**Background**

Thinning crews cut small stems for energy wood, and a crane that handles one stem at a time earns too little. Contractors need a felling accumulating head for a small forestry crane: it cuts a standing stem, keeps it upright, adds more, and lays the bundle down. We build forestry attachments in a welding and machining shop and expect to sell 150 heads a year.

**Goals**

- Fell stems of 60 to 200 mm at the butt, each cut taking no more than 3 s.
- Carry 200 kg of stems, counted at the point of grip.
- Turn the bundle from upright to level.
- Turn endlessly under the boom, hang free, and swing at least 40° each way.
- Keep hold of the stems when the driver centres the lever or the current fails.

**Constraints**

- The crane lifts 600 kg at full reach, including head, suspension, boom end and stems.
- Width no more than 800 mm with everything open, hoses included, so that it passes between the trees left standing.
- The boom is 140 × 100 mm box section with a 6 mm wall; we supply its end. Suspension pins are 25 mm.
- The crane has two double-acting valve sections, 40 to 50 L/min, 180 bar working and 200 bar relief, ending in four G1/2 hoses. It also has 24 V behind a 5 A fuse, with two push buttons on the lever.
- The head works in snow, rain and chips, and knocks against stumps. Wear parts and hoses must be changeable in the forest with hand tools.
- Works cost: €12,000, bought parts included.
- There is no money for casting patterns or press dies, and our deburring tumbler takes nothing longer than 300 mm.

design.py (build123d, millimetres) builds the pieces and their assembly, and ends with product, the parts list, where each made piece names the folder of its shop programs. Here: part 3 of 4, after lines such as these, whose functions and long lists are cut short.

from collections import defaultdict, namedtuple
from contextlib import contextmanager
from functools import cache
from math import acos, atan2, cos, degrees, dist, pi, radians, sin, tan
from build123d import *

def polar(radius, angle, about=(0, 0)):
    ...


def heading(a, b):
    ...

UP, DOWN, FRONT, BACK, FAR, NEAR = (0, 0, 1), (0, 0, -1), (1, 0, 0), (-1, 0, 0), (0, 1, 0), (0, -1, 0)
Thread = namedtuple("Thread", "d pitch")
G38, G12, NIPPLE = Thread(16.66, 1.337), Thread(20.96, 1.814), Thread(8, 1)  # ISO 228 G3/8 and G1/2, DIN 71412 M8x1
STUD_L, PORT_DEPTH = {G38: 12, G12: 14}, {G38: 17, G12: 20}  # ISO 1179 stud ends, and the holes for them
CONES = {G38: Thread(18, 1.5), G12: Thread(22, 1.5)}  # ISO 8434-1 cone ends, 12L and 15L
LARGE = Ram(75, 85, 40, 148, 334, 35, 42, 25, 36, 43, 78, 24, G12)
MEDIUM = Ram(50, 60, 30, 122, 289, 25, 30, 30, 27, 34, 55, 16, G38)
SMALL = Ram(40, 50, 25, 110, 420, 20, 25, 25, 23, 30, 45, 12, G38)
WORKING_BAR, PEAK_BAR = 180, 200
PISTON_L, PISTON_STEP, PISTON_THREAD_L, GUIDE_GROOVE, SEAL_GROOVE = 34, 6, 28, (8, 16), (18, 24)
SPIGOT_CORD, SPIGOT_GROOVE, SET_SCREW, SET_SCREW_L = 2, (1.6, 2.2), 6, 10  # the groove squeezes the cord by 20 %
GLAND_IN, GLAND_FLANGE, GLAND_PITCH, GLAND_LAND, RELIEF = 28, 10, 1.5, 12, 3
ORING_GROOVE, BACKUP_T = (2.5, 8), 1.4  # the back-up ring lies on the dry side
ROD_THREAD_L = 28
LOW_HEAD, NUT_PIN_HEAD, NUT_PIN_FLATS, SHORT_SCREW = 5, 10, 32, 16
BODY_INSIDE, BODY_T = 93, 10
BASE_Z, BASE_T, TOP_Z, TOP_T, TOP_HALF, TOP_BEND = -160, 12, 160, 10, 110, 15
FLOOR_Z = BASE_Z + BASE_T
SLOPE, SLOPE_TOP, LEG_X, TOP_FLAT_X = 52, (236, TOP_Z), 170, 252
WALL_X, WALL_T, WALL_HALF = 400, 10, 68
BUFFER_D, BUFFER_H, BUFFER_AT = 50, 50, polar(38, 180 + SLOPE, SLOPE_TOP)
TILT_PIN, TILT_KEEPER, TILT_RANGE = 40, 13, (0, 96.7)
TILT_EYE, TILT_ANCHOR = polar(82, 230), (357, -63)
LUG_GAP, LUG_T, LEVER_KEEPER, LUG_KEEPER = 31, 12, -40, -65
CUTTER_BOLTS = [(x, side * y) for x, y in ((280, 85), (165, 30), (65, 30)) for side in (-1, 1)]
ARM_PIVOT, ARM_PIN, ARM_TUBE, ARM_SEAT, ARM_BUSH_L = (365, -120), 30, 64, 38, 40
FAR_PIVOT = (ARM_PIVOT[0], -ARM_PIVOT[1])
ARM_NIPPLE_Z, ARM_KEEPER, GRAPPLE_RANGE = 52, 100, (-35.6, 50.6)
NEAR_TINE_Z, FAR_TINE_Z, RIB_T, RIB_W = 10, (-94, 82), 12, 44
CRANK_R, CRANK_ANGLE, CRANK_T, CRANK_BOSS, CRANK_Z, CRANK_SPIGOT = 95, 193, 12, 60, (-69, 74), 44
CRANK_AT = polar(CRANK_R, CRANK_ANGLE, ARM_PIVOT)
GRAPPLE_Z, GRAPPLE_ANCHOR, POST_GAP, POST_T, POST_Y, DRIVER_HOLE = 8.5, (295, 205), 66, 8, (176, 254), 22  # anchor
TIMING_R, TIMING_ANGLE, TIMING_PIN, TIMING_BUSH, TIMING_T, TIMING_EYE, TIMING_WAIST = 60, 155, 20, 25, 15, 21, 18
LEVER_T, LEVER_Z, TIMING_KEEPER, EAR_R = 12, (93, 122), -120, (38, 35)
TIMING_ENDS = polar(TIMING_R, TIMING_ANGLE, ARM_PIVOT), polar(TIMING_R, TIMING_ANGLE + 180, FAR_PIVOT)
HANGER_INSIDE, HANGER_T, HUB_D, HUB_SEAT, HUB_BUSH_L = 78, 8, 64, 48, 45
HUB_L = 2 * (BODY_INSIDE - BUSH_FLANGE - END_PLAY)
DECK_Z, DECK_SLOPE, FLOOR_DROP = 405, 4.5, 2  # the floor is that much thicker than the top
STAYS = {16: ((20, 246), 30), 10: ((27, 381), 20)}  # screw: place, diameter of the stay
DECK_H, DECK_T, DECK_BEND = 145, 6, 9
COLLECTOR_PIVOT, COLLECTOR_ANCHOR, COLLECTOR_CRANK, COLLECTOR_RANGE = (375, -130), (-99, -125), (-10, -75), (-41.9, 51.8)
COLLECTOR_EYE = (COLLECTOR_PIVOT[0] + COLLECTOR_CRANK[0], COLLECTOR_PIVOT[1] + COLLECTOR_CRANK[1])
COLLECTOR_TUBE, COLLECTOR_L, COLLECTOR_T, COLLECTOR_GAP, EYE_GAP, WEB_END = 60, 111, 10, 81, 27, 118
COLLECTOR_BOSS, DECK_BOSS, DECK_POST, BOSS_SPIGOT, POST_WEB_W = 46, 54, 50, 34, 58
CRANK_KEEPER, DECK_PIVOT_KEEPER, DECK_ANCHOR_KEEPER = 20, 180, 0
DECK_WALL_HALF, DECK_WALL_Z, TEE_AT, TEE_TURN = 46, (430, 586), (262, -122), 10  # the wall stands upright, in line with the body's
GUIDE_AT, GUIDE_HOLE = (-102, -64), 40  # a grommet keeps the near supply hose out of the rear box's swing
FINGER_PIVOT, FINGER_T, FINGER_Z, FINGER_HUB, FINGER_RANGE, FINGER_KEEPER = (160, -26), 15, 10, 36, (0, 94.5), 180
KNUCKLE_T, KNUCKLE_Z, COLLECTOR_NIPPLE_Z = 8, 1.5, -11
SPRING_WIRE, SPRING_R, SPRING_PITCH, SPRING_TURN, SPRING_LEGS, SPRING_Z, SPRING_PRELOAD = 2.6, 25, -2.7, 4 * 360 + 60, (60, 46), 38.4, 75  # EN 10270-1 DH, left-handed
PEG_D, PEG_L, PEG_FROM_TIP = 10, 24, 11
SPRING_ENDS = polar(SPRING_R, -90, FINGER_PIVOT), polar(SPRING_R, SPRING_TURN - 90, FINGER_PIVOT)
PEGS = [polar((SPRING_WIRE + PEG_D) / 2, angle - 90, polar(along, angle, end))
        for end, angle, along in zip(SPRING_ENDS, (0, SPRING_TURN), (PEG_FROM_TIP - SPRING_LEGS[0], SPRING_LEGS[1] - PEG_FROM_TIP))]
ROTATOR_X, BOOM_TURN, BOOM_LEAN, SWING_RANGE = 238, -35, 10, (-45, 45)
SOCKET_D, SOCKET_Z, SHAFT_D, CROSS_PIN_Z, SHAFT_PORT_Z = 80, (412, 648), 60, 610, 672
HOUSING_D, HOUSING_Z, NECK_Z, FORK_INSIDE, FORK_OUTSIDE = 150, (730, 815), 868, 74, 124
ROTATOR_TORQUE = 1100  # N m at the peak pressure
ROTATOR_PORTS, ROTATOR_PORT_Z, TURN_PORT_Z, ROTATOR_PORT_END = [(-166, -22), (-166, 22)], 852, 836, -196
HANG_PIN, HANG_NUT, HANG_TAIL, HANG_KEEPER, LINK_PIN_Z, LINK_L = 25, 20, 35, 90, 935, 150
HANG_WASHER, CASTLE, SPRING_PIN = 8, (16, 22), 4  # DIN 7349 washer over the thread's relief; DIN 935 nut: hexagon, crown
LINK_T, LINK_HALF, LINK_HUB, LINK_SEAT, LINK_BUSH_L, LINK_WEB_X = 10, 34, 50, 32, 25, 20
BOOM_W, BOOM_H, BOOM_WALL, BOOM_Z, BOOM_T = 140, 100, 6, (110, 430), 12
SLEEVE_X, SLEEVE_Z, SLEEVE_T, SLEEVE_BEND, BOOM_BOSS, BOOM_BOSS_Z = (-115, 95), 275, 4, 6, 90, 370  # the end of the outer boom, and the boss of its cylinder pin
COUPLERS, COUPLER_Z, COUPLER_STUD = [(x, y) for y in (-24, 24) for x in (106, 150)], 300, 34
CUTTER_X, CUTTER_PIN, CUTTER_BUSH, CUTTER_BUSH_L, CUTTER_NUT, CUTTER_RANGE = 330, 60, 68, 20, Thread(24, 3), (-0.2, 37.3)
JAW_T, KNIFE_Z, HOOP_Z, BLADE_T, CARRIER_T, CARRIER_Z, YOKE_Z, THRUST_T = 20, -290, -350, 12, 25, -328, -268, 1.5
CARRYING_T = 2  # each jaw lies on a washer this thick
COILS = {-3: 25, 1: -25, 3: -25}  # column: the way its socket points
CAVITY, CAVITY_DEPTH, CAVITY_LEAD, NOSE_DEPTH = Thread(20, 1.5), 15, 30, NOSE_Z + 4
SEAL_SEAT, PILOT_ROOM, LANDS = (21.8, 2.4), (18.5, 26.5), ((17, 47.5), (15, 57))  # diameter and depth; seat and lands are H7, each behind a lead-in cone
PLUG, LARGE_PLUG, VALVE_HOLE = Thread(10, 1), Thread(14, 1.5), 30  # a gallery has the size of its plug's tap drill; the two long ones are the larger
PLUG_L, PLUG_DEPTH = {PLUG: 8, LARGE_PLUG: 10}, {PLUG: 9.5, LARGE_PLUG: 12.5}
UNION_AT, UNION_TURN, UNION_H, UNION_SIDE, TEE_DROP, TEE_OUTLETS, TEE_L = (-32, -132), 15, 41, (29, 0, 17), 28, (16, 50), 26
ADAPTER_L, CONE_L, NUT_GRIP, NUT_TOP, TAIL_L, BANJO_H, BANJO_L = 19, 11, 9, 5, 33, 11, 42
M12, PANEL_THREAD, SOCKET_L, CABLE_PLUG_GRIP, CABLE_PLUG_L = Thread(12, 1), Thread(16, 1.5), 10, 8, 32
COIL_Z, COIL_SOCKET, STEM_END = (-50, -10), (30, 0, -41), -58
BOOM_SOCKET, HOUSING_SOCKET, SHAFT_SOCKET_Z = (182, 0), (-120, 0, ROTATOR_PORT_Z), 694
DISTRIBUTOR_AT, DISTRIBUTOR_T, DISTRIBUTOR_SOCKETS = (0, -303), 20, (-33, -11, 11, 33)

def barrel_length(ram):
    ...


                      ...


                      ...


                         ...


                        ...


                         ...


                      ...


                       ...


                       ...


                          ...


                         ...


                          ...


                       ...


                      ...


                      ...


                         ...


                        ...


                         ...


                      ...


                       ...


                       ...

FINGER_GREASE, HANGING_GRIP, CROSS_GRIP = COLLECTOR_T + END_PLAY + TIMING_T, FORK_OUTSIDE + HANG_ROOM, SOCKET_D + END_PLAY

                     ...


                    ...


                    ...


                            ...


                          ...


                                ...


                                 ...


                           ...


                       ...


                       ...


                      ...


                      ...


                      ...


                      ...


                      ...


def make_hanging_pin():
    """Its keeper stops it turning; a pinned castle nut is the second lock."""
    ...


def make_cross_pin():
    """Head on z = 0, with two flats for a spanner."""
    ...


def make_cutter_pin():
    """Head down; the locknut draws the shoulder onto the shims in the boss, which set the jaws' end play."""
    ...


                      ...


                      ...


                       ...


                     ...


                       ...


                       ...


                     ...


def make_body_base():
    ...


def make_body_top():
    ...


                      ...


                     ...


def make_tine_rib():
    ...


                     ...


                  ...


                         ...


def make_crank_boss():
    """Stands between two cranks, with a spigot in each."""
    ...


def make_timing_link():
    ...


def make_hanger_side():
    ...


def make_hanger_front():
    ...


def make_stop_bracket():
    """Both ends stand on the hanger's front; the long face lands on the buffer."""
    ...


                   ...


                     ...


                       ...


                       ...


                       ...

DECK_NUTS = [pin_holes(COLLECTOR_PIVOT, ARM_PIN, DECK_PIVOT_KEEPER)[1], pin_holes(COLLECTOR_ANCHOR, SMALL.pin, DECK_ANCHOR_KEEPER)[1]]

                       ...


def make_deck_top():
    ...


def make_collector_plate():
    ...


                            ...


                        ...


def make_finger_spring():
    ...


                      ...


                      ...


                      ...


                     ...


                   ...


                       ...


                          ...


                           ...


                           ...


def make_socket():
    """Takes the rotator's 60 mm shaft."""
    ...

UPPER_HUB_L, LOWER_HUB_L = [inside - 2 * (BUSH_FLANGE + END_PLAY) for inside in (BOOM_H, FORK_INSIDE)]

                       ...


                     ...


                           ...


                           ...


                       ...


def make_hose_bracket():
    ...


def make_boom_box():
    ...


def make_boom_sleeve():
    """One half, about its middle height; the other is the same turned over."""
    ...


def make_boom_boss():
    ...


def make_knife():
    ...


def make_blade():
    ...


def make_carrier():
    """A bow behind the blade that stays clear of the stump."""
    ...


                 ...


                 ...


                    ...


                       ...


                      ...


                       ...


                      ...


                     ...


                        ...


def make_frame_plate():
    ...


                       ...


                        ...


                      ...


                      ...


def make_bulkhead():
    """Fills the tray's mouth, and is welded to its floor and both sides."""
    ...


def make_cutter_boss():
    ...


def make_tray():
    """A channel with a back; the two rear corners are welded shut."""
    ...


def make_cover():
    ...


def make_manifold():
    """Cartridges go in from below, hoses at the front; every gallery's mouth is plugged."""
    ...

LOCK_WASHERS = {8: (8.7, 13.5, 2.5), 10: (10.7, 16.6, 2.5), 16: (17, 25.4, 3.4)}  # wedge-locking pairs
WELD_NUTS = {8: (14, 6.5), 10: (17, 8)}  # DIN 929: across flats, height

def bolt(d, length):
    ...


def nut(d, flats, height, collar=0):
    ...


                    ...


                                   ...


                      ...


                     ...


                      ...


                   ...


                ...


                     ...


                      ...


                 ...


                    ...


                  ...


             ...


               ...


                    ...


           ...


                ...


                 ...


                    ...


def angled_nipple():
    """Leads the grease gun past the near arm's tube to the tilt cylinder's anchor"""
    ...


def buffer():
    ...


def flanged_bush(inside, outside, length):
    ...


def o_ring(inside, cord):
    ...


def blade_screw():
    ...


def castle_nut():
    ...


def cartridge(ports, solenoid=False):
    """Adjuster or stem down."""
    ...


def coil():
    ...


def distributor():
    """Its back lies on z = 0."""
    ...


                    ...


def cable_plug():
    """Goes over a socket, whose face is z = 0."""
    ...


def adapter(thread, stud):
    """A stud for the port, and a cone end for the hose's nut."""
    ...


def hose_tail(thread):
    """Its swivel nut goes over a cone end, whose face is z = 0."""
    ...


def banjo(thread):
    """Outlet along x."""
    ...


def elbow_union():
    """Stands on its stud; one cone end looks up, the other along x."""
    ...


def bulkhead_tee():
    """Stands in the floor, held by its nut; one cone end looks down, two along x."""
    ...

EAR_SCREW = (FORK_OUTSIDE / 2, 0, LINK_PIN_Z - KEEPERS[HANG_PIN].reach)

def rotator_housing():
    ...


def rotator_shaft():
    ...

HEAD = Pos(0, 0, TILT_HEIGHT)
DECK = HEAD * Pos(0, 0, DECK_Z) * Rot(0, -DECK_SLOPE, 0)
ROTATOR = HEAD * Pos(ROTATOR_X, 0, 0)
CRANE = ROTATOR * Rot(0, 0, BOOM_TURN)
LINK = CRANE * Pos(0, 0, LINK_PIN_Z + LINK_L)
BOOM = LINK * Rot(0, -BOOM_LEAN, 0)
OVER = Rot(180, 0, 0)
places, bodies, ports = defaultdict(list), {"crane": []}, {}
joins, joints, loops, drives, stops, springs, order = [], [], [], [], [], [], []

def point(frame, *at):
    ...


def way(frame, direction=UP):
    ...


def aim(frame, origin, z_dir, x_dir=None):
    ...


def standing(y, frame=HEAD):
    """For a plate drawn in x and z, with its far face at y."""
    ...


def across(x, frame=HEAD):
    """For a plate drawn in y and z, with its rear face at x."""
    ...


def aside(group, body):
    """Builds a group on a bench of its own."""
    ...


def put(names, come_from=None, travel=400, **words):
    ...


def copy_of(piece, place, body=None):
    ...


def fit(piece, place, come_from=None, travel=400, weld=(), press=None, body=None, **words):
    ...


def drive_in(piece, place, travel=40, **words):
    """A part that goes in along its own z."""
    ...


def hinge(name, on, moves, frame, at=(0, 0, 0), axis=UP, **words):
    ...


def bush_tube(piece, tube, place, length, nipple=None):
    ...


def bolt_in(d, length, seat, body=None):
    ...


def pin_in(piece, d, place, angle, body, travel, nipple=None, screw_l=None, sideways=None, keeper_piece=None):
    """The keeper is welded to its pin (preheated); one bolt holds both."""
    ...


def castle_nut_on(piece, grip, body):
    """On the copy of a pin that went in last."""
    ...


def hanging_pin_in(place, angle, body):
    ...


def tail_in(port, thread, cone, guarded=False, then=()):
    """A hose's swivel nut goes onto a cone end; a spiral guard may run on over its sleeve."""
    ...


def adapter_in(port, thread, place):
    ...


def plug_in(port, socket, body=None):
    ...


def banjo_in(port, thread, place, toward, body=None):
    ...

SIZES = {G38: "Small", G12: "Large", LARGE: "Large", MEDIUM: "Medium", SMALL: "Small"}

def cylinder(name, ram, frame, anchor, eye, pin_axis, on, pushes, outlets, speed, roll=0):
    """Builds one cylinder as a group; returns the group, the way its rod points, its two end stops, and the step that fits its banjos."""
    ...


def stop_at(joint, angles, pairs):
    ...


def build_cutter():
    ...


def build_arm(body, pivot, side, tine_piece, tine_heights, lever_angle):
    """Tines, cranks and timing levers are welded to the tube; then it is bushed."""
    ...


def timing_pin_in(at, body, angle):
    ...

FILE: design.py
def build_body():
    cutter = build_cutter()
    with aside("post", "body") as post:
        cheeks = [fit("Post cheek", across(GRAPPLE_ANCHOR[0] + x), FRONT) for x in (-POST_GAP / 2 - POST_T, POST_GAP / 2)]
        for z in (GRAPPLE_Z - LUG_GAP / 2 - LUG_T, GRAPPLE_Z + LUG_GAP / 2):
            fit("Post lug", HEAD * Pos(0, 0, z), FAR, weld=cheeks)
    with aside("body", "body") as body:
        base = fit("Body base", HEAD * Pos(0, 0, BASE_Z))
        for at in (ARM_PIVOT, FAR_PIVOT):
            drive_in("Pivot boss", HEAD * Pos(*at, FLOOR_Z), 50, weld=[base])
        wall = fit("Body wall", across(WALL_X), FRONT, weld=[base])
        fit("Anchor lug", standing(LUG_GAP / 2 + LUG_T), UP, weld=[base, wall])
        lug = fit("Tall lug", standing(-LUG_GAP / 2), UP, weld=[base, wall])
        top = fit("Body top", HEAD, UP, weld=[wall, lug])
        for y in (-BODY_INSIDE, BODY_INSIDE + BODY_T):
            fit("Body side", standing(y), BACK, weld=[base, top])
        put([post], FAR)
        joins.extend([cheek, other, "weld"] for cheek in cheeks for other in (base, top))
        buffer_name = drive_in("Buffer", aim(HEAD, (BUFFER_AT[0], 0, BUFFER_AT[1]), (-sin(radians(SLOPE)), 0, cos(radians(SLOPE)))), 20)
    with aside("far arm", "far arm") as far_arm:
        build_arm("far arm", FAR_PIVOT, -1, "Far tine", FAR_TINE_Z, heading(FAR_PIVOT, TIMING_ENDS[1]))
    with aside("timing link", "timing link") as link_group:
        link = HEAD * Pos(*TIMING_ENDS[0], LEVER_Z[0] + LEVER_T + 1) * Rot(0, 0, heading(*TIMING_ENDS))
        link_name = fit("Timing link", link)
        for x in (0, dist(*TIMING_ENDS)):
            drive_in("Small bush", link * Pos(x, 0, TIMING_T), press=link_name)
    with aside("near arm", "near arm") as near_arm:
        build_arm("near arm", ARM_PIVOT, 1, "Near tine", [NEAR_TINE_Z], TIMING_ANGLE)
        put([link_group], way(link, FRONT))
        timing_pin_in(TIMING_ENDS[0], "near arm", TIMING_ANGLE + TIMING_KEEPER)
    with aside("lower half", "body") as lower_half:
        put([cutter])
        put([body], UP)
        for at in CUTTER_BOLTS:
            bolt_in(16, 35, HEAD * Pos(*at, FLOOR_Z))
        ram, out, ends, _ = cylinder("tilt", MEDIUM, HEAD, (TILT_ANCHOR[0], 0, TILT_ANCHOR[1]), (TILT_EYE[0], 0, TILT_EYE[1]), FAR, "body", "hanger", [(-1, 0, -0.45), (-1, 0, -0.15)], 80)
        put([ram], out, 500)
        pin_in("Lug pin", MEDIUM.pin, standing(-LUG_GAP / 2 - LUG_T) * Pos(*TILT_ANCHOR), LUG_KEEPER, "body", 200, "Angled nipple")
        hinge("tilt", "hanger", "body", HEAD, axis=FAR, range=TILT_RANGE)
        stop_at("tilt", TILT_RANGE, [[buffer_name, "Stop bracket-1"], ends[0]])
        ram, out, ends, _ = cylinder("grapple", MEDIUM, HEAD, (*GRAPPLE_ANCHOR, GRAPPLE_Z), (*CRANK_AT, GRAPPLE_Z), UP, "body", "near arm", [(-1, -0.1, 0), (-0.5, -0.87, 0)], 115)
        put([ram], out, 500)
        pin_in("Lug pin", MEDIUM.pin, HEAD * Pos(*GRAPPLE_ANCHOR, GRAPPLE_Z + LUG_GAP / 2 + LUG_T), 90, "body", 62, "Grease nipple", sideways=[0, 150, 0])
        put([near_arm], path=[[-22, -22, 0], [400 * v for v in way(link, BACK)]])
        pin_in("Arm pin", ARM_PIN, HEAD * Pos(*ARM_PIVOT, TOP_Z), ARM_KEEPER, "body", 360)
        pin_in("Grapple ram pin", MEDIUM.pin, HEAD * Pos(*CRANK_AT, CRANK_Z[1] + CRANK_T), CRANK_ANGLE + 180, "near arm", 185, "Grease nipple")
        put([far_arm], (0.6, 0.8, 0))
        pin_in("Arm pin", ARM_PIN, HEAD * Pos(*FAR_PIVOT, TOP_Z), -ARM_KEEPER, "body", 360)
        timing_pin_in(TIMING_ENDS[1], "far arm", heading(FAR_PIVOT, TIMING_ENDS[1]) - TIMING_KEEPER)
    hinge("grapple", "body", "near arm", HEAD, (*ARM_PIVOT, 0), range=GRAPPLE_RANGE)
    hinge("far arm", "body", "far arm", HEAD, (*FAR_PIVOT, 0), DOWN, range=[-40, 55])  # this range and the next are only bounds: the loop sets the travel
    hinge("timing link", "near arm", "timing link", link, range=[-70, 70])
    loops.append({"between": ["timing link", "far arm"], "at": point(link, dist(*TIMING_ENDS), 0, 0), "axis": UP})
    stop_at("grapple", GRAPPLE_RANGE, ends)
    return lower_half

def build_collector(name, side):
    """The far arm is the near one turned over."""
    middle = DECK * Pos(0, 0, DECK_H / 2) * (OVER if side < 0 else Location())
    pivot, body, face = middle * Pos(*COLLECTOR_PIVOT), f"{name} collector", COLLECTOR_GAP / 2
    finger_body, knuckle = f"{name} finger", pivot * Pos(*FINGER_PIVOT)
    with aside(finger_body, finger_body) as finger_group:
        hub_place = knuckle * Pos(0, 0, FINGER_Z)
        hub = fit("Finger hub", hub_place)
        finger = fit("Finger", pivot * Pos(0, 0, FINGER_Z), way(pivot, DOWN), 50, weld=[hub])
        for end in (hub_place * OVER, hub_place * Pos(0, 0, 2 * TIMING_T)):
            drive_in("Small bush", end, press=hub)
        drive_in("Peg", pivot * Pos(*PEGS[1], FINGER_Z), 30, press=finger)
        spring = drive_in("Finger spring", knuckle * Pos(0, 0, SPRING_Z), 50, body=body)
    with aside(body, body) as arm:
        tube_place = pivot * Rot(0, 0, 55)
        tube = fit("Collector tube", tube_place)
        web_place = standing(HANGER_T / 2, pivot)
        web = fit("Collector web", web_place, way(web_place, FRONT), weld=[tube])
        fit("Knuckle lug", pivot * Pos(0, 0, KNUCKLE_Z), way(pivot, (1, -0.3, 0)), weld=[tube, web])
        for piece, z, inward in (("Collector cheek", -face - COLLECTOR_T, Location()), ("Collector plate", face, OVER)):
            with aside(f"{name} {piece.lower()}", body) as group:
                cheek = fit(piece, pivot * Pos(0, 0, z))
                drive_in("Collector boss", pivot * Pos(*COLLECTOR_CRANK, face if z > 0 else -face) * inward, weld=[cheek])
            put([group], way(pivot, (0, 0, z)), 60)
            joins.extend([cheek, other, "weld"] for other in (tube, web))
        bush_tube("Arm bush", tube, tube_place, COLLECTOR_L, (COLLECTOR_TUBE, COLLECTOR_NIPPLE_Z))
        drive_in("Peg", pivot * Pos(*PEGS[0], face + COLLECTOR_T - PEG_L), 30, press=cheek)
        put([finger_group], way(pivot, FRONT))
        pin_in("Finger pin", TIMING_PIN, knuckle * Pos(0, 0, face + COLLECTOR_T), FINGER_KEEPER, body, 70, "Flush nipple", SHORT_SCREW)
    hinge(finger_body, body, finger_body, knuckle, range=FINGER_RANGE, after={body: COLLECTOR_RANGE[0] / 2})  # it folds as its arm draws back
    stop_at(finger_body, FINGER_RANGE, [[finger, web]] * 2)
    tips = [(*polar(length, angle, end), SPRING_Z + SPRING_PITCH * angle / 360) for end, angle, length in zip(SPRING_ENDS, (0, SPRING_TURN), (-SPRING_LEGS[0], SPRING_LEGS[1]))]
    springs.append({"copy": spring, "from": [body, point(pivot, *tips[0])], "to": [finger_body, point(pivot, *tips[1])]})
    ram, out, ends, _ = cylinder(body, SMALL, middle, (*COLLECTOR_ANCHOR, 0), (*COLLECTOR_EYE, 0), UP, "hanger", body, [way(middle, (1, 0, 0.75)), way(middle, (1, 0, 0))], 90, roll=-90)
    put([ram], out, 600)
    tee = DECK * Pos(TEE_AT[0], side * TEE_AT[1], DECK_T) * Rot(0, 0, 180 - side * TEE_TURN)
    fit("Bulkhead tee", tee, path=[[40 * v for v in way(DECK)], [300 * v for v in way(DECK, FRONT)]])
    drive_in("Small bulkhead nut", tee * Pos(0, 0, -DECK_T - FLOOR_DROP) * OVER, 25)
    tail_in(f"tee {side}", G38, tee * Pos(0, 0, -TEE_DROP) * OVER, guarded=True)
    for i, z in enumerate(TEE_OUTLETS):
        tail_in(f"tee {side} {i}", G38, aim(tee, (TEE_L, 0, z), FRONT), then=[[0, side * 45, 0], [300 * v for v in way(DECK, FRONT)]])
    top = DECK * Pos(0, 0, DECK_H)
    pin_in("Collector anchor pin", SMALL.pin, top * Pos(COLLECTOR_ANCHOR[0], side * COLLECTOR_ANCHOR[1]), DECK_ANCHOR_KEEPER, "hanger", 160, "Flush nipple")
    put([arm], way(middle, (1, -0.3, 0)))
    pin_in("Collector pin", ARM_PIN, top * Pos(COLLECTOR_PIVOT[0], side * COLLECTOR_PIVOT[1]), DECK_PIVOT_KEEPER, "hanger", 170, screw_l=25)
    pin_in("Collector crank pin", SMALL.pin, pivot * Pos(*COLLECTOR_CRANK, face + COLLECTOR_T), CRANK_KEEPER, body, 115, "Flush nipple")
    hinge(body, "hanger", body, pivot, range=COLLECTOR_RANGE)
    stop_at(body, COLLECTOR_RANGE, ends)


def build_hanger():
    posts = {1: [], -1: []}

    def bosses(host, place):
        for side in posts:
            drive_in("Deck boss", DECK * Pos(COLLECTOR_PIVOT[0], side * COLLECTOR_PIVOT[1]) * place, 15, weld=[host])
            posts[side].append(drive_in("Deck post", DECK * Pos(COLLECTOR_ANCHOR[0], side * COLLECTOR_ANCHOR[1]) * place, 15, weld=[host]))

    with aside("deck top", "hanger") as top_group:
        top = fit("Deck top", DECK)
        bosses(top, Pos(0, 0, DECK_H - DECK_T) * OVER)
        for (x, y), screw in DECK_NUTS:
            for side in (1, -1):
                drive_in(f"Weld nut M{screw}", DECK * Pos(x, side * y, DECK_H - DECK_T) * OVER, 10, weld=[top])
    with aside("deck", "hanger") as deck:
        floor = fit("Deck floor", DECK * Pos(0, 0, -FLOOR_DROP))
        bosses(floor, Pos(0, 0, DECK_T))
        put([top_group], way(DECK))
        joins.append([top, floor, "weld"])
        fit("Deck wall", across(WALL_X), FRONT, weld=[floor, top])
        for side, pair in posts.items():
            y = side * (COLLECTOR_ANCHOR[1] + (DECK_POST + HANGER_T) / 2) + HANGER_T / 2
            fit("Post web", standing(y, DECK) * Pos(COLLECTOR_ANCHOR[0], 0), way(DECK, BACK), weld=[floor, top, *pair])
        fit("Socket", ROTATOR * Pos(0, 0, SOCKET_Z[0]), UP, weld=[floor, top])
    with aside("hanger", "hanger") as hanger:
        hub_place = standing(0)
        hub = fit("Tilt hub", hub_place)
        for y, side in ((-LUG_GAP / 2, NEAR), (LUG_GAP / 2 + LUG_T, FAR)):
            fit("Tilt lever", standing(y), side, weld=[hub])
        sides = [fit("Hanger side", standing(y), side, weld=[hub]) for y, side in ((-HANGER_INSIDE, NEAR), (HANGER_INSIDE + HANGER_T, FAR))]
        front = fit("Hanger front", HEAD, FRONT, weld=sides)
        fit("Stop bracket", HEAD, FRONT, weld=[front])
        put([deck], way(DECK))
        joins.extend([floor, other, "weld"] for other in sides)
        for y, side, host in zip((-HANGER_INSIDE - HANGER_T, HANGER_INSIDE + 2 * HANGER_T), (NEAR, FAR), sides):
            fit("Gusset", standing(y), way(DECK, DOWN), 30, weld=[host, floor])
        bush_tube("Tilt bush", hub, hub_place, HUB_L)
        for piece, screw, length in (("Large stay", 16, 30), ("Small stay", 10, 25)):
            x, z = STAYS[screw][0]
            fit(piece, standing(0) * Pos(x, z), BACK, 150)
            for side in (-1, 1):
                bolt_in(screw, length, aim(HEAD, (x, side * (HANGER_INSIDE + HANGER_T), z), (0, side, 0)))
        fit("Grommet", DECK * Pos(*GUIDE_AT, -FLOOR_DROP), way(DECK, DOWN), 20)
        build_collector("near", 1)
        build_collector("far", -1)
    return hanger


def build_suspension():
    with aside("rotator", "rotator") as rotator:
        put(by := [copy_of("Rotator housing", CRANE), copy_of("Rotator shaft", ROTATOR, "hanger")])
        for side, (x, y) in zip((1, -1), ROTATOR_PORTS):
            banjo_in(f"shaft {side}", G12, aim(ROTATOR, (0, -side * 36, SHAFT_PORT_Z), (0, -side, 0)), (-1, 0, 0.3 if side > 0 else -0.65), "hanger")
            adapter_in(f"through {side}", G12, CRANE * Pos(x, y, ROTATOR_PORT_Z))
            adapter_in(f"turn {side}", G38, aim(CRANE, (ROTATOR_PORT_END, y, TURN_PORT_Z), BACK))
        plug_in("housing socket", CRANE * Pos(HOUSING_SOCKET) * Pos(0, 0, SOCKET_L))
        plug_in("shaft socket", aim(ROTATOR, (-36 - SOCKET_L, 0, SHAFT_SOCKET_Z), BACK), "hanger")
    with aside("link", "link") as link:
        lower_place, upper_place = across(0, LINK) * Pos(0, -LINK_L) * Rot(0, 0, 90), standing(0, LINK) * Rot(0, 0, 180)  # the lower nipple looks out of the fork
        lower = fit("Lower link hub", lower_place)
        webs = [fit("Link web", across(x, LINK), way(LINK, (x, 0, 0)), weld=[lower]) for x in (-LINK_WEB_X - LINK_T, LINK_WEB_X)]
        cheeks = [fit("Link cheek", standing(y, LINK), way(LINK, (0, y, 0)), weld=webs) for y in (-LINK_HALF, LINK_HALF + LINK_T)]
        upper = drive_in("Upper link hub", upper_place, 120, weld=cheeks)
        bush_tube("Link bush", lower, lower_place, LOWER_HUB_L, (LINK_HUB, 0))
        bush_tube("Link bush", upper, upper_place, UPPER_HUB_L, (LINK_HUB, 0))
    with aside("boom tip", "crane") as boom:
        box = fit("Boom box", BOOM)
        for y in (-BOOM_H / 2, BOOM_H / 2 + BOOM_T):
            fit("Boom cheek", standing(y, BOOM), way(BOOM, (0, y, 0)), weld=[box])
        sleeves = []
        for side, turn in ((-1, OVER), (1, Location())):
            sleeves.append(fit("Boom sleeve", BOOM * Pos(0, 0, (SLEEVE_Z + BOOM_Z[1]) / 2) * turn, way(BOOM, (0, side, 0)), weld=[box, *sleeves]))
            drive_in("Boom boss", aim(BOOM, (0, side * (BOOM_H / 2 + SLEEVE_T), BOOM_BOSS_Z), (0, side, 0)), weld=sleeves[-1:])
        fit("Hose bracket", BOOM * Pos(0, 0, COUPLER_Z), way(BOOM, FRONT), weld=[box])
        for i, at in enumerate(COUPLERS):
            coupler = BOOM * Pos(*at, COUPLER_Z) * OVER
            drive_in("Bulkhead adapter", coupler)
            drive_in("Large bulkhead nut", BOOM * Pos(*at, COUPLER_Z + BOOM_T), 30)
            tail_in(f"crane {i}", G12, coupler * Pos(0, 0, ADAPTER_L))
        socket = BOOM * Pos(*BOOM_SOCKET, COUPLER_Z) * OVER
        drive_in("Panel socket", socket, 15)
        plug_in("boom socket", socket * Pos(0, 0, 4 + SOCKET_L))
    put([rotator], UP)
    drive_in("Cross pin", aim(ROTATOR, (0, SOCKET_D / 2, CROSS_PIN_Z), FAR, UP), CROSS_GRIP + 45, body="hanger")
    castle_nut_on("Cross pin", CROSS_GRIP, "hanger")
    put([link], UP)
    hanging_pin_in(across(FORK_OUTSIDE / 2, CRANE) * Pos(0, LINK_PIN_Z), -HANG_KEEPER, "rotator")
    put([boom], UP)
    hanging_pin_in(standing(-FORK_OUTSIDE / 2, BOOM), HANG_KEEPER, "crane")
    # Both hang free and find plumb by their weight; the range is what the hoses allow
    hinge("swing", "crane", "link", LINK, axis=FAR, range=SWING_RANGE, holds_by="load")
    hinge("sway", "link", "rotator", CRANE, (0, 0, LINK_PIN_Z), FRONT, range=SWING_RANGE, holds_by="load")
    hinge("rotator", "rotator", "hanger", ROTATOR, (0, 0, HOUSING_Z[0]))
    drives.append({"joint": "rotator", "by": by, "rated": round(ROTATOR_TORQUE * WORKING_BAR / PEAK_BAR), "peak": ROTATOR_TORQUE, "speed": 120,
                   "brake": True})


def build_head():
    lower_half, hanger = build_body(), build_hanger()
    put([lower_half])
    put([hanger], (-0.8, 0, 0.6), 700)
    pin_in("Tilt pin", TILT_PIN, standing(-BODY_INSIDE - BODY_T), TILT_KEEPER, "body", 230, "Grease nipple")
    pin_in("Lug pin", MEDIUM.pin, standing(-LUG_GAP / 2 - LUG_T) * Pos(*TILT_EYE), LEVER_KEEPER, "hanger", 200, "Grease nipple")
    build_suspension()


if __name__ == "__main__":
    build_head()
    assembly = Compound(children=[
        *[place * make_large_eye() for place in places["Large eye"]],  # Large eye
        *[place * make_large_cap() for place in places["Large cap"]],  # Large cap
        *[place * make_large_barrel() for place in places["Large barrel"]],  # Large barrel
        *[place * make_large_gland() for place in places["Large gland"]],  # Large gland
        *[place * make_large_piston() for place in places["Large piston"]],  # Large piston
        *[place * make_large_rod() for place in places["Large rod"]],  # Large rod
        *[place * make_medium_eye() for place in places["Medium eye"]],  # Medium eye
        *[place * make_medium_cap() for place in places["Medium cap"]],  # Medium cap
        *[place * make_medium_barrel() for place in places["Medium barrel"]],  # Medium barrel
        *[place * make_medium_gland() for place in places["Medium gland"]],  # Medium gland
        *[place * make_medium_piston() for place in places["Medium piston"]],  # Medium piston
        *[place * make_medium_rod() for place in places["Medium rod"]],  # Medium rod
        *[place * make_small_eye() for place in places["Small eye"]],  # Small eye
        *[place * make_small_cap() for place in places["Small cap"]],  # Small cap
        *[place * make_small_barrel() for place in places["Small barrel"]],  # Small barrel
        *[place * make_small_gland() for place in places["Small gland"]],  # Small gland
        *[place * make_small_piston() for place in places["Small piston"]],  # Small piston
        *[place * make_small_rod() for place in places["Small rod"]],  # Small rod
        *[place * make_large_port() for place in places["Large port"]],  # Large port
        *[place * make_small_port() for place in places["Small port"]],  # Small port
        *[place * make_tilt_pin() for place in places["Tilt pin"]],  # Tilt pin
        *[place * make_lug_pin() for place in places["Lug pin"]],  # Lug pin
        *[place * make_arm_pin() for place in places["Arm pin"]],  # Arm pin
        *[place * make_grapple_ram_pin() for place in places["Grapple ram pin"]],  # Grapple ram pin
        *[place * make_collector_pin() for place in places["Collector pin"]],  # Collector pin
        *[place * make_collector_crank_pin() for place in places["Collector crank pin"]],  # Collector crank pin
        *[place * make_collector_anchor_pin() for place in places["Collector anchor pin"]],  # Collector anchor pin
        *[place * make_cutter_ram_pin() for place in places["Cutter ram pin"]],  # Cutter ram pin
        *[place * make_hanging_pin() for place in places["Hanging pin"]],  # Hanging pin
        *[place * make_cross_pin() for place in places["Cross pin"]],  # Cross pin
        *[place * make_keeper_20() for place in places["Keeper 20"]],  # Keeper 20
        *[place * make_keeper_25() for place in places["Keeper 25"]],  # Keeper 25
        *[place * make_keeper_25() for place in places["Hanging keeper"]],  # Hanging keeper
        *[place * make_keeper_30() for place in places["Keeper 30"]],  # Keeper 30
        *[place * make_keeper_35() for place in places["Keeper 35"]],  # Keeper 35
        *[place * make_keeper_40() for place in places["Keeper 40"]],  # Keeper 40
        *[place * make_timing_pin() for place in places["Timing pin"]],  # Timing pin
        *[place * make_finger_pin() for place in places["Finger pin"]],  # Finger pin
        *[place * make_cutter_pin() for place in places["Cutter pin"]],  # Cutter pin
        *[place * make_body_side() for place in places["Body side"]],  # Body side
        *[place * make_body_wall() for place in places["Body wall"]],  # Body wall
        *[place * make_anchor_lug() for place in places["Anchor lug"]],  # Anchor lug
        *[place * make_tall_lug() for place in places["Tall lug"]],  # Tall lug
        *[place * make_post_cheek() for place in places["Post cheek"]],  # Post cheek
        *[place * make_pivot_boss() for place in places["Pivot boss"]],  # Pivot boss
        *[place * make_post_lug() for place in places["Post lug"]],  # Post lug
        *[place * make_body_base() for place in places["Body base"]],  # Body base
        *[place * make_body_top() for place in places["Body top"]],  # Body top
        *[place * make_near_tine() for place in places["Near tine"]],  # Near tine
        *[place * make_far_tine() for place in places["Far tine"]],  # Far tine
        *[place * make_tine_rib() for place in places["Tine rib"]],  # Tine rib
        *[place * make_arm_tube() for place in places["Arm tube"]],  # Arm tube
        *[place * make_crank() for place in places["Crank"]],  # Crank
        *[place * make_timing_lever() for place in places["Timing lever"]],  # Timing lever
        *[place * make_crank_boss() for place in places["Crank boss"]],  # Crank boss
        *[place * make_timing_link() for place in places["Timing link"]],  # Timing link
        *[place * make_hanger_side() for place in places["Hanger side"]],  # Hanger side
        *[place * make_hanger_front() for place in places["Hanger front"]],  # Hanger front
        *[place * make_stop_bracket() for place in places["Stop bracket"]],  # Stop bracket
        *[place * make_gusset() for place in places["Gusset"]],  # Gusset
        *[place * make_tilt_hub() for place in places["Tilt hub"]],  # Tilt hub
        *[place * make_tilt_lever() for place in places["Tilt lever"]],  # Tilt lever
        *[place * make_large_stay() for place in places["Large stay"]],  # Large stay
        *[place * make_small_stay() for place in places["Small stay"]],  # Small stay
        *[place * make_deck_floor() for place in places["Deck floor"]],  # Deck floor
        *[place * make_deck_top() for place in places["Deck top"]],  # Deck top
        *[place * make_collector_plate() for place in places["Collector plate"]],  # Collector plate
        *[place * make_collector_cheek() for place in places["Collector cheek"]],  # Collector cheek
        *[place * make_knuckle_lug() for place in places["Knuckle lug"]],  # Knuckle lug
        *[place * make_finger_spring() for place in places["Finger spring"]],  # Finger spring
        *[place * make_deck_wall() for place in places["Deck wall"]],  # Deck wall
        *[place * make_deck_boss() for place in places["Deck boss"]],  # Deck boss
        *[place * make_deck_post() for place in places["Deck post"]],  # Deck post
        *[place * make_post_web() for place in places["Post web"]],  # Post web
        *[place * make_finger() for place in places["Finger"]],  # Finger
        *[place * make_finger_hub() for place in places["Finger hub"]],  # Finger hub
        *[place * make_collector_web() for place in places["Collector web"]],  # Collector web
        *[place * make_collector_tube() for place in places["Collector tube"]],  # Collector tube
        *[place * make_collector_boss() for place in places["Collector boss"]],  # Collector boss
        *[place * make_socket() for place in places["Socket"]],  # Socket
        *[place * make_link_cheek() for place in places["Link cheek"]],  # Link cheek
        *[place * make_link_web() for place in places["Link web"]],  # Link web
        *[place * make_upper_link_hub() for place in places["Upper link hub"]],  # Upper link hub
        *[place * make_lower_link_hub() for place in places["Lower link hub"]],  # Lower link hub
        *[place * make_boom_cheek() for place in places["Boom cheek"]],  # Boom cheek
        *[place * make_hose_bracket() for place in places["Hose bracket"]],  # Hose bracket
        *[place * make_boom_box() for place in places["Boom box"]],  # Boom box
        *[place * make_boom_sleeve() for place in places["Boom sleeve"]],  # Boom sleeve
        *[place * make_boom_boss() for place in places["Boom boss"]],  # Boom boss
        *[place * make_knife() for place in places["Knife"]],  # Knife
        *[place * make_blade() for place in places["Blade"]],  # Blade
        *[place * make_carrier() for place in places["Carrier"]],  # Carrier
        *[place * make_hoop() for place in places["Hoop"]],  # Hoop
        *[place * make_yoke() for place in places["Yoke"]],  # Yoke
        *[place * make_jaw_cap() for place in places["Jaw cap"]],  # Jaw cap
        *[place * make_hoop_block() for place in places["Hoop block"]],  # Hoop block
        *[place * make_cap_block() for place in places["Cap block"]],  # Cap block
        *[place * make_yoke_block() for place in places["Yoke block"]],  # Yoke block
        *[place * make_yoke_post() for place in places["Yoke post"]],  # Yoke post
        *[place * make_eye_boss() for place in places["Eye boss"]],  # Eye boss
        *[place * make_thrust_ring() for place in places["Thrust ring"]],  # Thrust ring
        *[place * make_frame_plate() for place in places["Frame plate"]],  # Frame plate
        *[place * make_frame_beam() for place in places["Frame beam"]],  # Frame beam
        *[place * make_frame_mount() for place in places["Frame mount"]],  # Frame mount
        *[place * make_frame_rib() for place in places["Frame rib"]],  # Frame rib
        *[place * make_frame_web() for place in places["Frame web"]],  # Frame web
        *[place * make_bulkhead() for place in places["Bulkhead"]],  # Bulkhead
        *[place * make_cutter_boss() for place in places["Cutter boss"]],  # Cutter boss
        *[place * make_tray() for place in places["Tray"]],  # Tray
        *[place * make_cover() for place in places["Cover"]],  # Cover
        *[place * make_manifold() for place in places["Manifold"]],  # Manifold
        *[place * bush(LARGE.pin, LARGE.bush, LARGE.bush_length) for place in places["Large eye bush"]],  # Large eye bush
        *[place * piston_seal(LARGE) for place in places["Large piston seal"]],  # Large piston seal
        *[place * guide_ring(LARGE) for place in places["Large guide ring"]],  # Large guide ring
        *[place * rod_seal(LARGE) for place in places["Large rod seal"]],  # Large rod seal
        *[place * wiper(LARGE) for place in places["Large wiper"]],  # Large wiper
        *[place * o_ring(LARGE.bore - 5, 3) for place in places["Large O-ring"]],  # Large O-ring
        *[place * backup_ring(LARGE) for place in places["Large back-up ring"]],  # Large back-up ring
        *[place * o_ring(LARGE.rod_thread, SPIGOT_CORD) for place in places["Large spigot ring"]],  # Large spigot ring
        *[place * bush(MEDIUM.pin, MEDIUM.bush, MEDIUM.bush_length) for place in places["Medium eye bush"]],  # Medium eye bush
        *[place * piston_seal(MEDIUM) for place in places["Medium piston seal"]],  # Medium piston seal
        *[place * guide_ring(MEDIUM) for place in places["Medium guide ring"]],  # Medium guide ring
        *[place * rod_seal(MEDIUM) for place in places["Medium rod seal"]],  # Medium rod seal
        *[place * wiper(MEDIUM) for place in places["Medium wiper"]],  # Medium wiper
        *[place * o_ring(MEDIUM.bore - 5, 3) for place in places["Medium O-ring"]],  # Medium O-ring
        *[place * backup_ring(MEDIUM) for place in places["Medium back-up ring"]],  # Medium back-up ring
        *[place * o_ring(MEDIUM.rod_thread, SPIGOT_CORD) for place in places["Medium spigot ring"]],  # Medium spigot ring
        *[place * bush(SMALL.pin, SMALL.bush, SMALL.bush_length) for place in places["Small eye bush"]],  # Small eye bush
        *[place * piston_seal(SMALL) for place in places["Small piston seal"]],  # Small piston seal
        *[place * guide_ring(SMALL) for place in places["Small guide ring"]],  # Small guide ring
        *[place * rod_seal(SMALL) for place in places["Small rod seal"]],  # Small rod seal
        *[place * wiper(SMALL) for place in places["Small wiper"]],  # Small wiper
        *[place * o_ring(SMALL.bore - 5, 3) for place in places["Small O-ring"]],  # Small O-ring
        *[place * backup_ring(SMALL) for place in places["Small back-up ring"]],  # Small back-up ring
        *[place * o_ring(SMALL.rod_thread, SPIGOT_CORD) for place in places["Small spigot ring"]],  # Small spigot ring
        *[place * rotator_housing() for place in places["Rotator housing"]],  # Rotator housing
        *[place * rotator_shaft() for place in places["Rotator shaft"]],  # Rotator shaft
        *[place * flanged_bush(ARM_PIN, ARM_SEAT, ARM_BUSH_L) for place in places["Arm bush"]],  # Arm bush
        *[place * flanged_bush(TILT_PIN, HUB_SEAT, HUB_BUSH_L) for place in places["Tilt bush"]],  # Tilt bush
        *[place * flanged_bush(HANG_PIN, LINK_SEAT, LINK_BUSH_L) for place in places["Link bush"]],  # Link bush
        *[place * bush(TIMING_PIN, TIMING_BUSH, TIMING_T) for place in places["Small bush"]],  # Small bush
        *[place * bush(CUTTER_PIN, CUTTER_BUSH, CUTTER_BUSH_L) for place in places["Cutter bush"]],  # Cutter bush
        *[place * thrust_washer(THRUST_T) for place in places["Thrust washer"]],  # Thrust washer
        *[place * thrust_washer(CARRYING_T) for place in places["Carrying washer"]],  # Carrying washer
        *[place * shim_pack() for place in places["Shim pack"]],  # Shim pack
        *[place * dowel() for place in places["Dowel"]],  # Dowel
        *[place * grommet() for place in places["Grommet"]],  # Grommet
        *[place * peg() for place in places["Peg"]],  # Peg
        *[place * buffer() for place in places["Buffer"]],  # Buffer
        *[place * grease_nipple() for place in places["Grease nipple"]],  # Grease nipple
        *[place * plug(PLUG) for place in places["Plug"]],  # Plug
        *[place * plug(LARGE_PLUG) for place in places["Large plug"]],  # Large plug
        *[place * cartridge(3) for place in places["Cut valve"]],  # Cut valve
        *[place * cartridge(3) for place in places["Grapple valve"]],  # Grapple valve
        *[place * cartridge(3) for place in places["Collector valve"]],  # Collector valve
        *[place * cartridge(2) for place in places["Tilt valve"]],  # Tilt valve
        *[place * cartridge(2) for place in places["Flow valve"]],  # Flow valve
        *[place * cartridge(2, solenoid=True) for place in places["Lay-down valve"]],  # Lay-down valve
        *[place * cartridge(2, solenoid=True) for place in places["Gather valve"]],  # Gather valve
        *[place * coil() for place in places["Coil"]],  # Coil
        *[place * nut(M12.d, 19, 6) for place in places["Coil nut"]],  # Coil nut
        *[place * distributor() for place in places["Distributor"]],  # Distributor
        *[place * panel_socket() for place in places["Panel socket"]],  # Panel socket
        *[place * cable_plug() for place in places["Cable plug"]],  # Cable plug
        *[place * flush_nipple() for place in places["Flush nipple"]],  # Flush nipple
        *[place * angled_nipple() for place in places["Angled nipple"]],  # Angled nipple
        *[place * set_screw() for place in places["Set screw"]],  # Set screw
        *[place * adapter(G12, COUPLER_STUD) for place in places["Bulkhead adapter"]],  # Bulkhead adapter
        *[place * adapter(G38, STUD_L[G38]) for place in places["Small adapter"]],  # Small adapter
        *[place * adapter(G12, STUD_L[G12]) for place in places["Large adapter"]],  # Large adapter
        *[place * nut(CONES[G38].d, 24, 7) for place in places["Small bulkhead nut"]],  # Small bulkhead nut
        *[place * nut(G12.d, 27, 7) for place in places["Large bulkhead nut"]],  # Large bulkhead nut
        *[place * hose_tail(G38) for place in places["Small hose tail"]],  # Small hose tail
        *[place * hose_tail(G12) for place in places["Large hose tail"]],  # Large hose tail
        *[place * banjo(G38) for place in places["Small banjo"]],  # Small banjo
        *[place * banjo(G12) for place in places["Large banjo"]],  # Large banjo
        *[place * elbow_union() for place in places["Elbow union"]],  # Elbow union
        *[place * bulkhead_tee() for place in places["Bulkhead tee"]],  # Bulkhead tee
        *[place * blade_screw() for place in places["Blade screw"]],  # Blade screw
        *[place * spring_pin() for place in places["Spring pin"]],  # Spring pin
        *[place * thick_washer() for place in places["Thick washer"]],  # Thick washer
        *[place * nut(8, *WELD_NUTS[8]) for place in places["Weld nut M8"]],  # Weld nut M8
        *[place * nut(10, *WELD_NUTS[10]) for place in places["Weld nut M10"]],  # Weld nut M10
        *[place * castle_nut() for place in places["Castle nut M20"]],  # Castle nut M20
        *[place * nut(24, 36, 20.2, 6.9) for place in places["Locknut M24"]],  # Locknut M24
        *[place * cover_washer() for place in places["Cover washer"]],  # Cover washer
        *[place * lock_washer(8) for place in places["Lock washer M8"]],  # Lock washer M8
        *[place * lock_washer(10) for place in places["Lock washer M10"]],  # Lock washer M10
        *[place * lock_washer(16) for place in places["Lock washer M16"]],  # Lock washer M16
        *[place * bolt(8, 16) for place in places["Bolt M8x16"]],  # Bolt M8x16
        *[place * bolt(8, 20) for place in places["Bolt M8x20"]],  # Bolt M8x20
        *[place * bolt(10, 20) for place in places["Bolt M10x20"]],  # Bolt M10x20
        *[place * bolt(10, 25) for place in places["Bolt M10x25"]],  # Bolt M10x25
        *[place * bolt(16, 30) for place in places["Bolt M16x30"]],  # Bolt M16x30
        *[place * bolt(16, 35) for place in places["Bolt M16x35"]],  # Bolt M16x35
    ])

    S355, WEAR, ALLOY, IRON = "structural steel S355", "wear steel 450 HB", "alloy steel 42CrMo4", "ductile iron"
    RED, YELLOW, BLACK, GREY, ZINC = "#d8202a paint", "#f5b214 paint", "#2b2d35 paint", "#4a4f58 paint", "zinc steel"

    def made(names, finish, material=S355, **words):
        return {name: {"folder": name.lower().replace(" ", "_"), "material": material, "finish": finish, **words} for name in names.split(", ")}

    def bought(what, material="mild steel S235", finish=ZINC, **words):
        return {"bought": what, "material": material, "finish": finish, **words}

    def thread(size, start, end, male=True):
        start, end = [v if isinstance(v, tuple) else (0, 0, v) for v in (start, end)]
        return {"male": male, "d": size.d, "pitch": size.pitch, "from": start, "to": end}

    def cylinder_pieces(ram):
        size, fine, end = SIZES[ram], Thread(ram.gland_thread, GLAND_PITCH), barrel_length(ram)
        spigot = Thread(ram.rod_thread, {12: 1.75, 16: 2, 24: 3}[ram.rod_thread])
        return {**made(f"{size} eye, {size} cap", YELLOW), **made(f"{size} rod", "chrome", threads=[thread(spigot, 1 - PISTON_L, 1 - PISTON_L + ROD_THREAD_L)]),
                **made(f"{size} piston", "steel", IRON, threads=[thread(spigot, 0, PISTON_THREAD_L, False)]),
                **made(f"{size} barrel", YELLOW, threads=[thread(fine, end, end - GLAND_IN + GLAND_LAND + 1, False)]),
                **made(f"{size} gland", YELLOW, IRON, threads=[thread(fine, GLAND_LAND, GLAND_IN - RELIEF)]),
                f"{size} eye bush": bought(f"hardened steel bush {ram.pin}x{ram.bush}x{ram.bush_length}", "bearing steel 100Cr6", "steel"),
                f"{size} piston seal": bought(f"polyurethane piston seal {ram.bore}x{ram.bore - 8}x6", "TPU", "#2f6fc0 plastic"),
                f"{size} guide ring": bought(f"guide strip {ram.bore}x{ram.bore - 3}x8", "PTFE", "brown plastic", flexible=True),
                f"{size} rod seal": bought(f"polyurethane rod seal {ram.rod}x{ram.rod + 8}x6", "TPU", "#2f6fc0 plastic"),
                f"{size} wiper": bought(f"polyurethane wiper ring {ram.rod}x{ram.rod + 6}x4", "TPU", "black plastic"),
                f"{size} O-ring": bought(f"ORING {ram.bore - 5}x3", "rubber NBR", "black rubber"),
                f"{size} back-up ring": bought(f"split back-up ring {ram.bore - 5}x{ram.bore}x{BACKUP_T}", "PTFE", "white plastic", flexible=True),
                f"{size} spigot ring": bought(f"ORING {ram.rod_thread}x{SPIGOT_CORD}", "rubber NBR", "black rubber")}

    def valve(what, solenoid=False):
        return bought(f"cartridge M20x1.5 with its seals, 350 bar 60 L/min: {what}", threads=[thread(CAVITY, SEAL_SEAT[1], 12), *[thread(M12, STEM_END, COIL_Z[0] + 2)] * solenoid])

    def cone_end(size, face, way=UP):
        return thread(CONES[size], face, tuple(v - CONE_L * w for v, w in zip(face, way)))

    def socket_end(face, way=UP):
        return thread(M12, face, tuple(v - SOCKET_L * w for v, w in zip(face, way)))

    def fittings(size, name, bar):
        stud, cone = thread(size, 0, -STUD_L[size]), f"M{CONES[size].d}x1.5"
        return {f"{SIZES[size]} adapter": bought(f"stud coupling ISO 8434-1, {name} to {cone}", threads=[stud, cone_end(size, (0, 0, ADAPTER_L))]),
                f"{SIZES[size]} hose tail": bought(f"crimped hose tail with swivel nut {cone}, {bar} bar", threads=[thread(CONES[size], -NUT_GRIP, 0, False)]),
                f"{SIZES[size]} banjo": bought(f"banjo hose end with bolt {name}, {bar} bar", threads=[stud])}

    def hose(d, finish, start, route, end):
        """From one fitting's mouth through (body, x, y, z) points to another's."""
        stations = [ports[start], *[[body, point(HEAD, *at), None] for body, *at in route], [*ports[end][:2], [-v for v in ports[end][2]]]]
        for before, station, after in zip(stations, stations[1:], stations[2:]):
            a, b, c = (Vector(s[1]) for s in (before, station, after))
            station[2] = [round(v, 4) for v in ((b - a).normalized() * (c - b).length + (c - b).normalized() * (b - a).length).normalized()]
        return {"d": d, "finish": finish, "through": stations}

    def inside(port):
        return list(Vector(ports[port][1]) - 4 * Vector(ports[port][2]))

    def strokes(collectors=None, **rods):
        rods.update({} if collectors is None else {"near collector": collectors, "far collector": collectors})
        return {f"{name} stroke": mm for name, mm in rods.items()}

    def fingers(fold):
        return {"near finger": fold, "far finger": fold}

    GUARD, RUBBER = "#f7c62a plastic", "black rubber"
    BOOM_GUARD = [("crane", 323, 47, 1184), ("rotator", 210, 102, 1065)]  # two guards hold a cable beside their hose
    REAR_GUARD = [("hanger", 138, 73, 606), ("hanger", 32, 182, 569), ("hanger", -32, 230, 522), ("hanger", -178, 213, 334), ("hanger", -162, 196, 183)]
    HOSES = [
        hose(22, RUBBER, "crane 0", [("crane", 194, -82, 1212), ("rotator", 15, 91, 1112), ("rotator", -90, 163, 1011)], "turn 1"),
        hose(22, RUBBER, "crane 1", [("crane", 200, -100, 1196), ("rotator", -62, 169, 959), ("rotator", -46, 191, 906)], "turn -1"),
        hose(26, GUARD, "crane 2", [("crane", 297, 73, 1184), ("rotator", 175, 116, 1110), ("rotator", 86, 89, 990)], "through 1"),
        hose(26, GUARD, "crane 3", [*BOOM_GUARD, ("rotator", 140, 111, 985)], "through -1"),
        hose(28, GUARD, "shaft 1", [("hanger", 83, -52, 700), ("hanger", -6, -55, 685), ("hanger", -74, -55, 640), ("hanger", -113, -66, 552), ("hanger", -102, -64, 399), ("hanger", -91, -100, 242)], "union 1 top"),
        hose(28, GUARD, "shaft -1", REAR_GUARD, "union -1 top"),
        hose(20, RUBBER, "union 1 side", [], "line A"),
        hose(20, RUBBER, "union -1 side", [], "line B"),
        hose(26, GUARD, "tee 1", [("hanger", 281, -139, 248), ("hanger", 239, -261, 31), ("body", -41, -195, -145), ("body", -71, -111, -182), ("body", -99, -73, -201)], "to collector rods"),

        hose(26, GUARD, "tee -1", [("hanger", 261, 130, 317), ("hanger", 202, 171, 126), ("body", -10, 120, -98), ("body", -25, 99, -109), ("body", -124, -12, -173)], "to collector caps"),
        hose(26, GUARD, "grapple rod", [("body", 224, -123, 41), ("body", 202, -252, -42), ("body", 189, -341, -117), ("body", 74, -401, -206), ("body", -33, -346, -190),
                                        ("body", -67, -261, -141), ("body", -71, -156, -138), ("body", -77, -49, -180), ("body", -121, 19, -211)], "to grapple rod"),
        hose(26, GUARD, "grapple cap", [("body", 132, 145, 6), ("body", 50, 128, -95), ("body", -42, 70, -173), ("body", -116, 34, -183)], "to grapple cap"),
        hose(20, RUBBER, "knife cap", [("body", -72, -169, -182), ("body", -99, -148, -188)], "to knife cap"),
        hose(20, RUBBER, "knife rod", [("body", 75, -169, -172), ("body", -62, -58, -204), ("body", -77, -29, -214), ("body", -109, 42, -228)], "to knife rod"),
        hose(20, RUBBER, "blade cap", [("body", -41, 202, -171), ("body", -84, 138, -134), ("body", -80, 34, -111), ("body", -84, -52, -149)], "to blade cap"),
        hose(20, RUBBER, "blade rod", [("body", 44, 185, -160), ("body", -85, 143, -167), ("body", -138, 129, -205)], "to blade rod"),
        hose(16, RUBBER, "tilt cap", [("body", 192, 60, -103), ("body", 56, 64, -127), ("body", -53, 68, -153), ("body", -122, 65, -173)], "to tilt cap"),
        hose(16, RUBBER, "tilt rod", [("body", 49, 50, -94), ("body", -34, 5, -140), ("body", -114, -44, -172)], "to tilt rod"),
        hose(14, RUBBER, "tee 1 1", [], "near collector rod"),
        hose(14, RUBBER, "tee 1 0", [("hanger", 151, -74, 465), ("hanger", 148, -59, 476), ("hanger", 194, 43, 507), ("hanger", 190, 71, 504)], "far collector rod"),
        hose(14, RUBBER, "tee -1 1", [("hanger", 146, 104, 465)], "far collector cap"),
        hose(14, RUBBER, "tee -1 0", [("hanger", 112, 31, 490), ("hanger", 104, 16, 499)], "near collector cap"),
    ]
    LEADS = [
        hose(6, RUBBER, "boom socket", BOOM_GUARD, "housing socket"),
        hose(6, RUBBER, "shaft socket", [("hanger", 127, 24, 668), *REAR_GUARD, ("body", -60, 128, -89), ("body", -115, 94, -208), ("body", -172, 58, -274)], "distributor in"),
        *[hose(5, RUBBER, f"distributor {column}", [], f"coil {column}") for column in COILS],
    ]
    ROTATOR_NAME = f"hydraulic vane motor, endless rotator of 25 kg, {ROTATOR_TORQUE} Nm at {PEAK_BAR} bar, with two oil ways and a three-way slip ring"
    product = {
        "name": "Accumulating felling head",
        "yearly": 150,
        "part_of": "forestry crane",
        "stands": False,
        "mounted": ["Boom box-1"],
        "pieces": {
            **made("Body side, Body base, Body top, Body wall, Anchor lug, Tall lug, Post cheek, Post lug, Pivot boss", RED),
            **made("Near tine, Far tine, Tine rib", RED, WEAR), **made("Arm tube, Crank, Crank boss, Timing lever", RED),
            **made("Hanger side, Hanger front, Stop bracket, Gusset, Tilt hub, Tilt lever, Large stay, Small stay", RED),
            **made("Deck floor, Deck top, Deck wall, Deck boss, Deck post, Post web, Collector plate, Collector cheek, Knuckle lug, Finger, Finger hub, Collector web, Collector tube, Collector boss", RED),
            **made("Keeper 20, Keeper 25, Keeper 30, Keeper 40", RED),
            **made("Tilt pin, Lug pin, Arm pin, Grapple ram pin, Collector pin, Collector crank pin, Collector anchor pin, Timing pin, Finger pin", RED, ALLOY),
            **made("Cutter pin, Cross pin", ZINC, ALLOY), **made("Hanging pin", GREY, ALLOY), "Hanging keeper": made("Keeper 25", GREY)["Keeper 25"],
            **made("Keeper 35", BLACK), **made("Cutter ram pin", "#b4bac4 paint", ALLOY), **made("Manifold", "aluminium", "aluminium 7075-T6"),
            **made("Frame plate, Frame beam, Frame mount, Frame rib, Frame web, Bulkhead, Cutter boss, Tray, Cover, Socket", BLACK),
            **made("Jaw cap, Hoop block, Cap block, Yoke block, Yoke post, Eye boss", BLACK),
            **made("Knife, Blade, Hoop, Carrier, Yoke, Timing link", BLACK, WEAR),
            **made("Finger spring", "blackened steel", "spring steel"),
            **made("Thrust ring", "bronze", "phosphor bronze"),
            **made("Link cheek, Link web, Upper link hub, Lower link hub", "#66707f paint"),
            **made("Boom box, Boom cheek, Boom sleeve, Boom boss, Hose bracket", "#b4bac4 paint"),
            **made("Large port, Small port", YELLOW),
            **cylinder_pieces(LARGE), **cylinder_pieces(MEDIUM), **cylinder_pieces(SMALL),
            "Rotator housing": bought(ROTATOR_NAME, IRON, GREY, grams=16000, threads=[
                *[thread(G12, (x, y, ROTATOR_PORT_Z), (x, y, ROTATOR_PORT_Z - PORT_DEPTH[G12]), False) for x, y in ROTATOR_PORTS],
                *[thread(G38, (ROTATOR_PORT_END, y, TURN_PORT_Z), (ROTATOR_PORT_END + PORT_DEPTH[G38], y, TURN_PORT_Z), False) for _, y in ROTATOR_PORTS],
                thread(Thread(8, 1.25), EAR_SCREW, (EAR_SCREW[0] - 18, *EAR_SCREW[1:]), False), socket_end((*HOUSING_SOCKET[:2], ROTATOR_PORT_Z + SOCKET_L))]),
            "Rotator shaft": bought(ROTATOR_NAME, ALLOY, BLACK, grams=9000, threads=[
                *[thread(G12, (0, side * 36, SHAFT_PORT_Z), (0, side * (36 - PORT_DEPTH[G12]), SHAFT_PORT_Z), False) for side in (-1, 1)],
                socket_end((-36 - SOCKET_L, 0, SHAFT_SOCKET_Z), BACK)]),
            "Arm bush": bought("flanged bronze bush 30x38x40", "phosphor bronze", "bronze"),
            "Tilt bush": bought("flanged bronze bush 40x48x45", "phosphor bronze", "bronze"),
            "Link bush": bought("flanged bronze bush 25x32x25", "phosphor bronze", "bronze"),
            "Small bush": bought("hardened steel bush 20x25x15", "bearing steel 100Cr6", "steel"),
            "Cutter bush": bought("hardened steel bush 60x68x20", "bearing steel 100Cr6", "steel"),
            "Thrust washer": bought("bronze thrust washer 60x90x1.5", "phosphor bronze", "bronze"),
            "Carrying washer": bought("bronze thrust washer 60x90x2", "phosphor bronze", "bronze"),
            "Shim pack": bought("shim washers DIN 988 30x42, 2 mm as drawn", finish="steel"),
            "Buffer": bought("rubber buffer 50x50 with M10 stud", "rubber NR", "black rubber", threads=[thread(Thread(10, 1.5), 0, -TOP_T)]),
            "Grease nipple": bought("grease nipple DIN 71412 M8x1", threads=[thread(NIPPLE, 0, -5.5)]),
            "Angled nipple": bought("45 degree grease nipple DIN 71412 B M8x1", threads=[thread(NIPPLE, 0, -5.5)]),
            "Flush nipple": bought("flush grease nipple DIN 3405 M8x1", threads=[thread(NIPPLE, 0, -6.5)]),
            **{name: bought(f"taper sealing plug DIN 906 M{size.d}x{size.pitch}", threads=[thread(size, 0, -PLUG_L[size])]) for name, size in (("Plug", PLUG), ("Large plug", LARGE_PLUG))},
            "Cut valve": valve("vented sequence valve with outside pilot and reverse check, set to 120 bar"),
            "Grapple valve": valve("counterbalance valve 1.5:1, set to 260 bar"), "Collector valve": valve("counterbalance valve 3:1, set to 250 bar"),
            "Tilt valve": valve("relief valve, set to 250 bar"), "Flow valve": valve("compensated flow regulator with reverse check, set to 14 L/min"),
            "Lay-down valve": valve("normally closed poppet valve that blocks both ways, with a 1.4 mm orifice", solenoid=True),
            "Gather valve": valve("normally open poppet valve with free reverse flow", solenoid=True),
            "Coil": bought("solenoid coil 24 V 18 W with M12 socket and diode, IP69", finish="black plastic", threads=[socket_end(COIL_SOCKET, FRONT)]),
            "Coil nut": bought("coil nut M12x1", threads=[thread(M12, 0, 6, False)]),
            "Distributor": bought("potted three-way M12 distributor, 24 V 4 A, IP69", "PA6-GF30", "black plastic", threads=[
                thread(Thread(8, 1.25), 0, 14, False), *[socket_end((y, 0, DISTRIBUTOR_T + SOCKET_L)) for y in DISTRIBUTOR_SOCKETS]]),
            "Panel socket": bought("M12 panel socket, A-coded, 4 A, with M16x1.5 thread", threads=[thread(PANEL_THREAD, 0, -10), socket_end((0, 0, 4 + SOCKET_L))]),
            "Cable plug": bought("moulded M12 plug, A-coded, 4 A, IP69", "PA6", "black plastic", threads=[thread(M12, -CABLE_PLUG_GRIP, 0, False)]),
            "Bulkhead adapter": bought("bulkhead coupling G1/2 to M22x1.5, 275 bar", threads=[thread(G12, 0, -COUPLER_STUD), cone_end(G12, (0, 0, ADAPTER_L))]),
            "Small bulkhead nut": bought("bulkhead locknut M18x1.5", threads=[thread(CONES[G38], 0, 7, False)]),
            "Large bulkhead nut": bought("bulkhead locknut G1/2", threads=[thread(G12, 0, 7, False)]),
            **fittings(G38, "G3/8", 330), **fittings(G12, "G1/2", 275),
            "Elbow union": bought("elbow coupling M22x1.5 with M12 mounting stud", threads=[
                thread(Thread(12, 1.75), 0, -12), cone_end(G12, (0, 0, UNION_H)), cone_end(G12, UNION_SIDE, FRONT)]),
            "Bulkhead tee": bought("bulkhead branch coupling M18x1.5", threads=[thread(CONES[G38], 0, -TEE_DROP), *[cone_end(G38, (TEE_L, 0, z), FRONT) for z in TEE_OUTLETS]]),
            "Blade screw": {"bought": "ISO10642 M12x35"},  # class 10.9; these, the set screws, cover bolts and glands are set with threadlocker
            "Set screw": {"bought": f"ISO4026 M{SET_SCREW}x{SET_SCREW_L}"},
            "Peg": bought("grooved pin ISO 8740 10x24", finish="steel"),
            "Dowel": bought("hardened dowel pin 16x35 with M8 pull thread 12 deep, set with medium-strength retaining compound", "bearing steel 100Cr6", "steel"),
            "Spring pin": bought("spring pin ISO 8752 4x30", "spring steel", "blackened steel"),
            "Thick washer": bought("thick washer DIN 7349 M20"),
            "Grommet": bought("rubber grommet 32x40x8", "rubber NBR", "black rubber"),
            **{f"Weld nut M{d}": bought(f"weld nut DIN 929 M{d}", finish="steel", threads=[thread(Thread(d, pitch), 0, WELD_NUTS[d][1], False)]) for d, pitch in ((8, 1.25), (10, 1.5))},
            "Castle nut M20": bought("castle nut DIN 935 M20, class 8", threads=[thread(Thread(HANG_NUT, 2.5), 0, CASTLE[0], False)]),
            "Locknut M24": bought("full-height locknut ISO 7040 M24, class 10", threads=[thread(CUTTER_NUT, 0, 20.2, False)]),
            "Cover washer": bought("large washer ISO 7093 M10"),
            **{f"Lock washer M{d}": bought(f"wedge-locking washer pair DIN 25201 M{d}", "spring steel") for d in LOCK_WASHERS},
            **{name: {"bought": "ISO4017 " + name[5:]} for name in places if name.startswith("Bolt ")},
        },
        "bodies": bodies,
        "joins": joins,
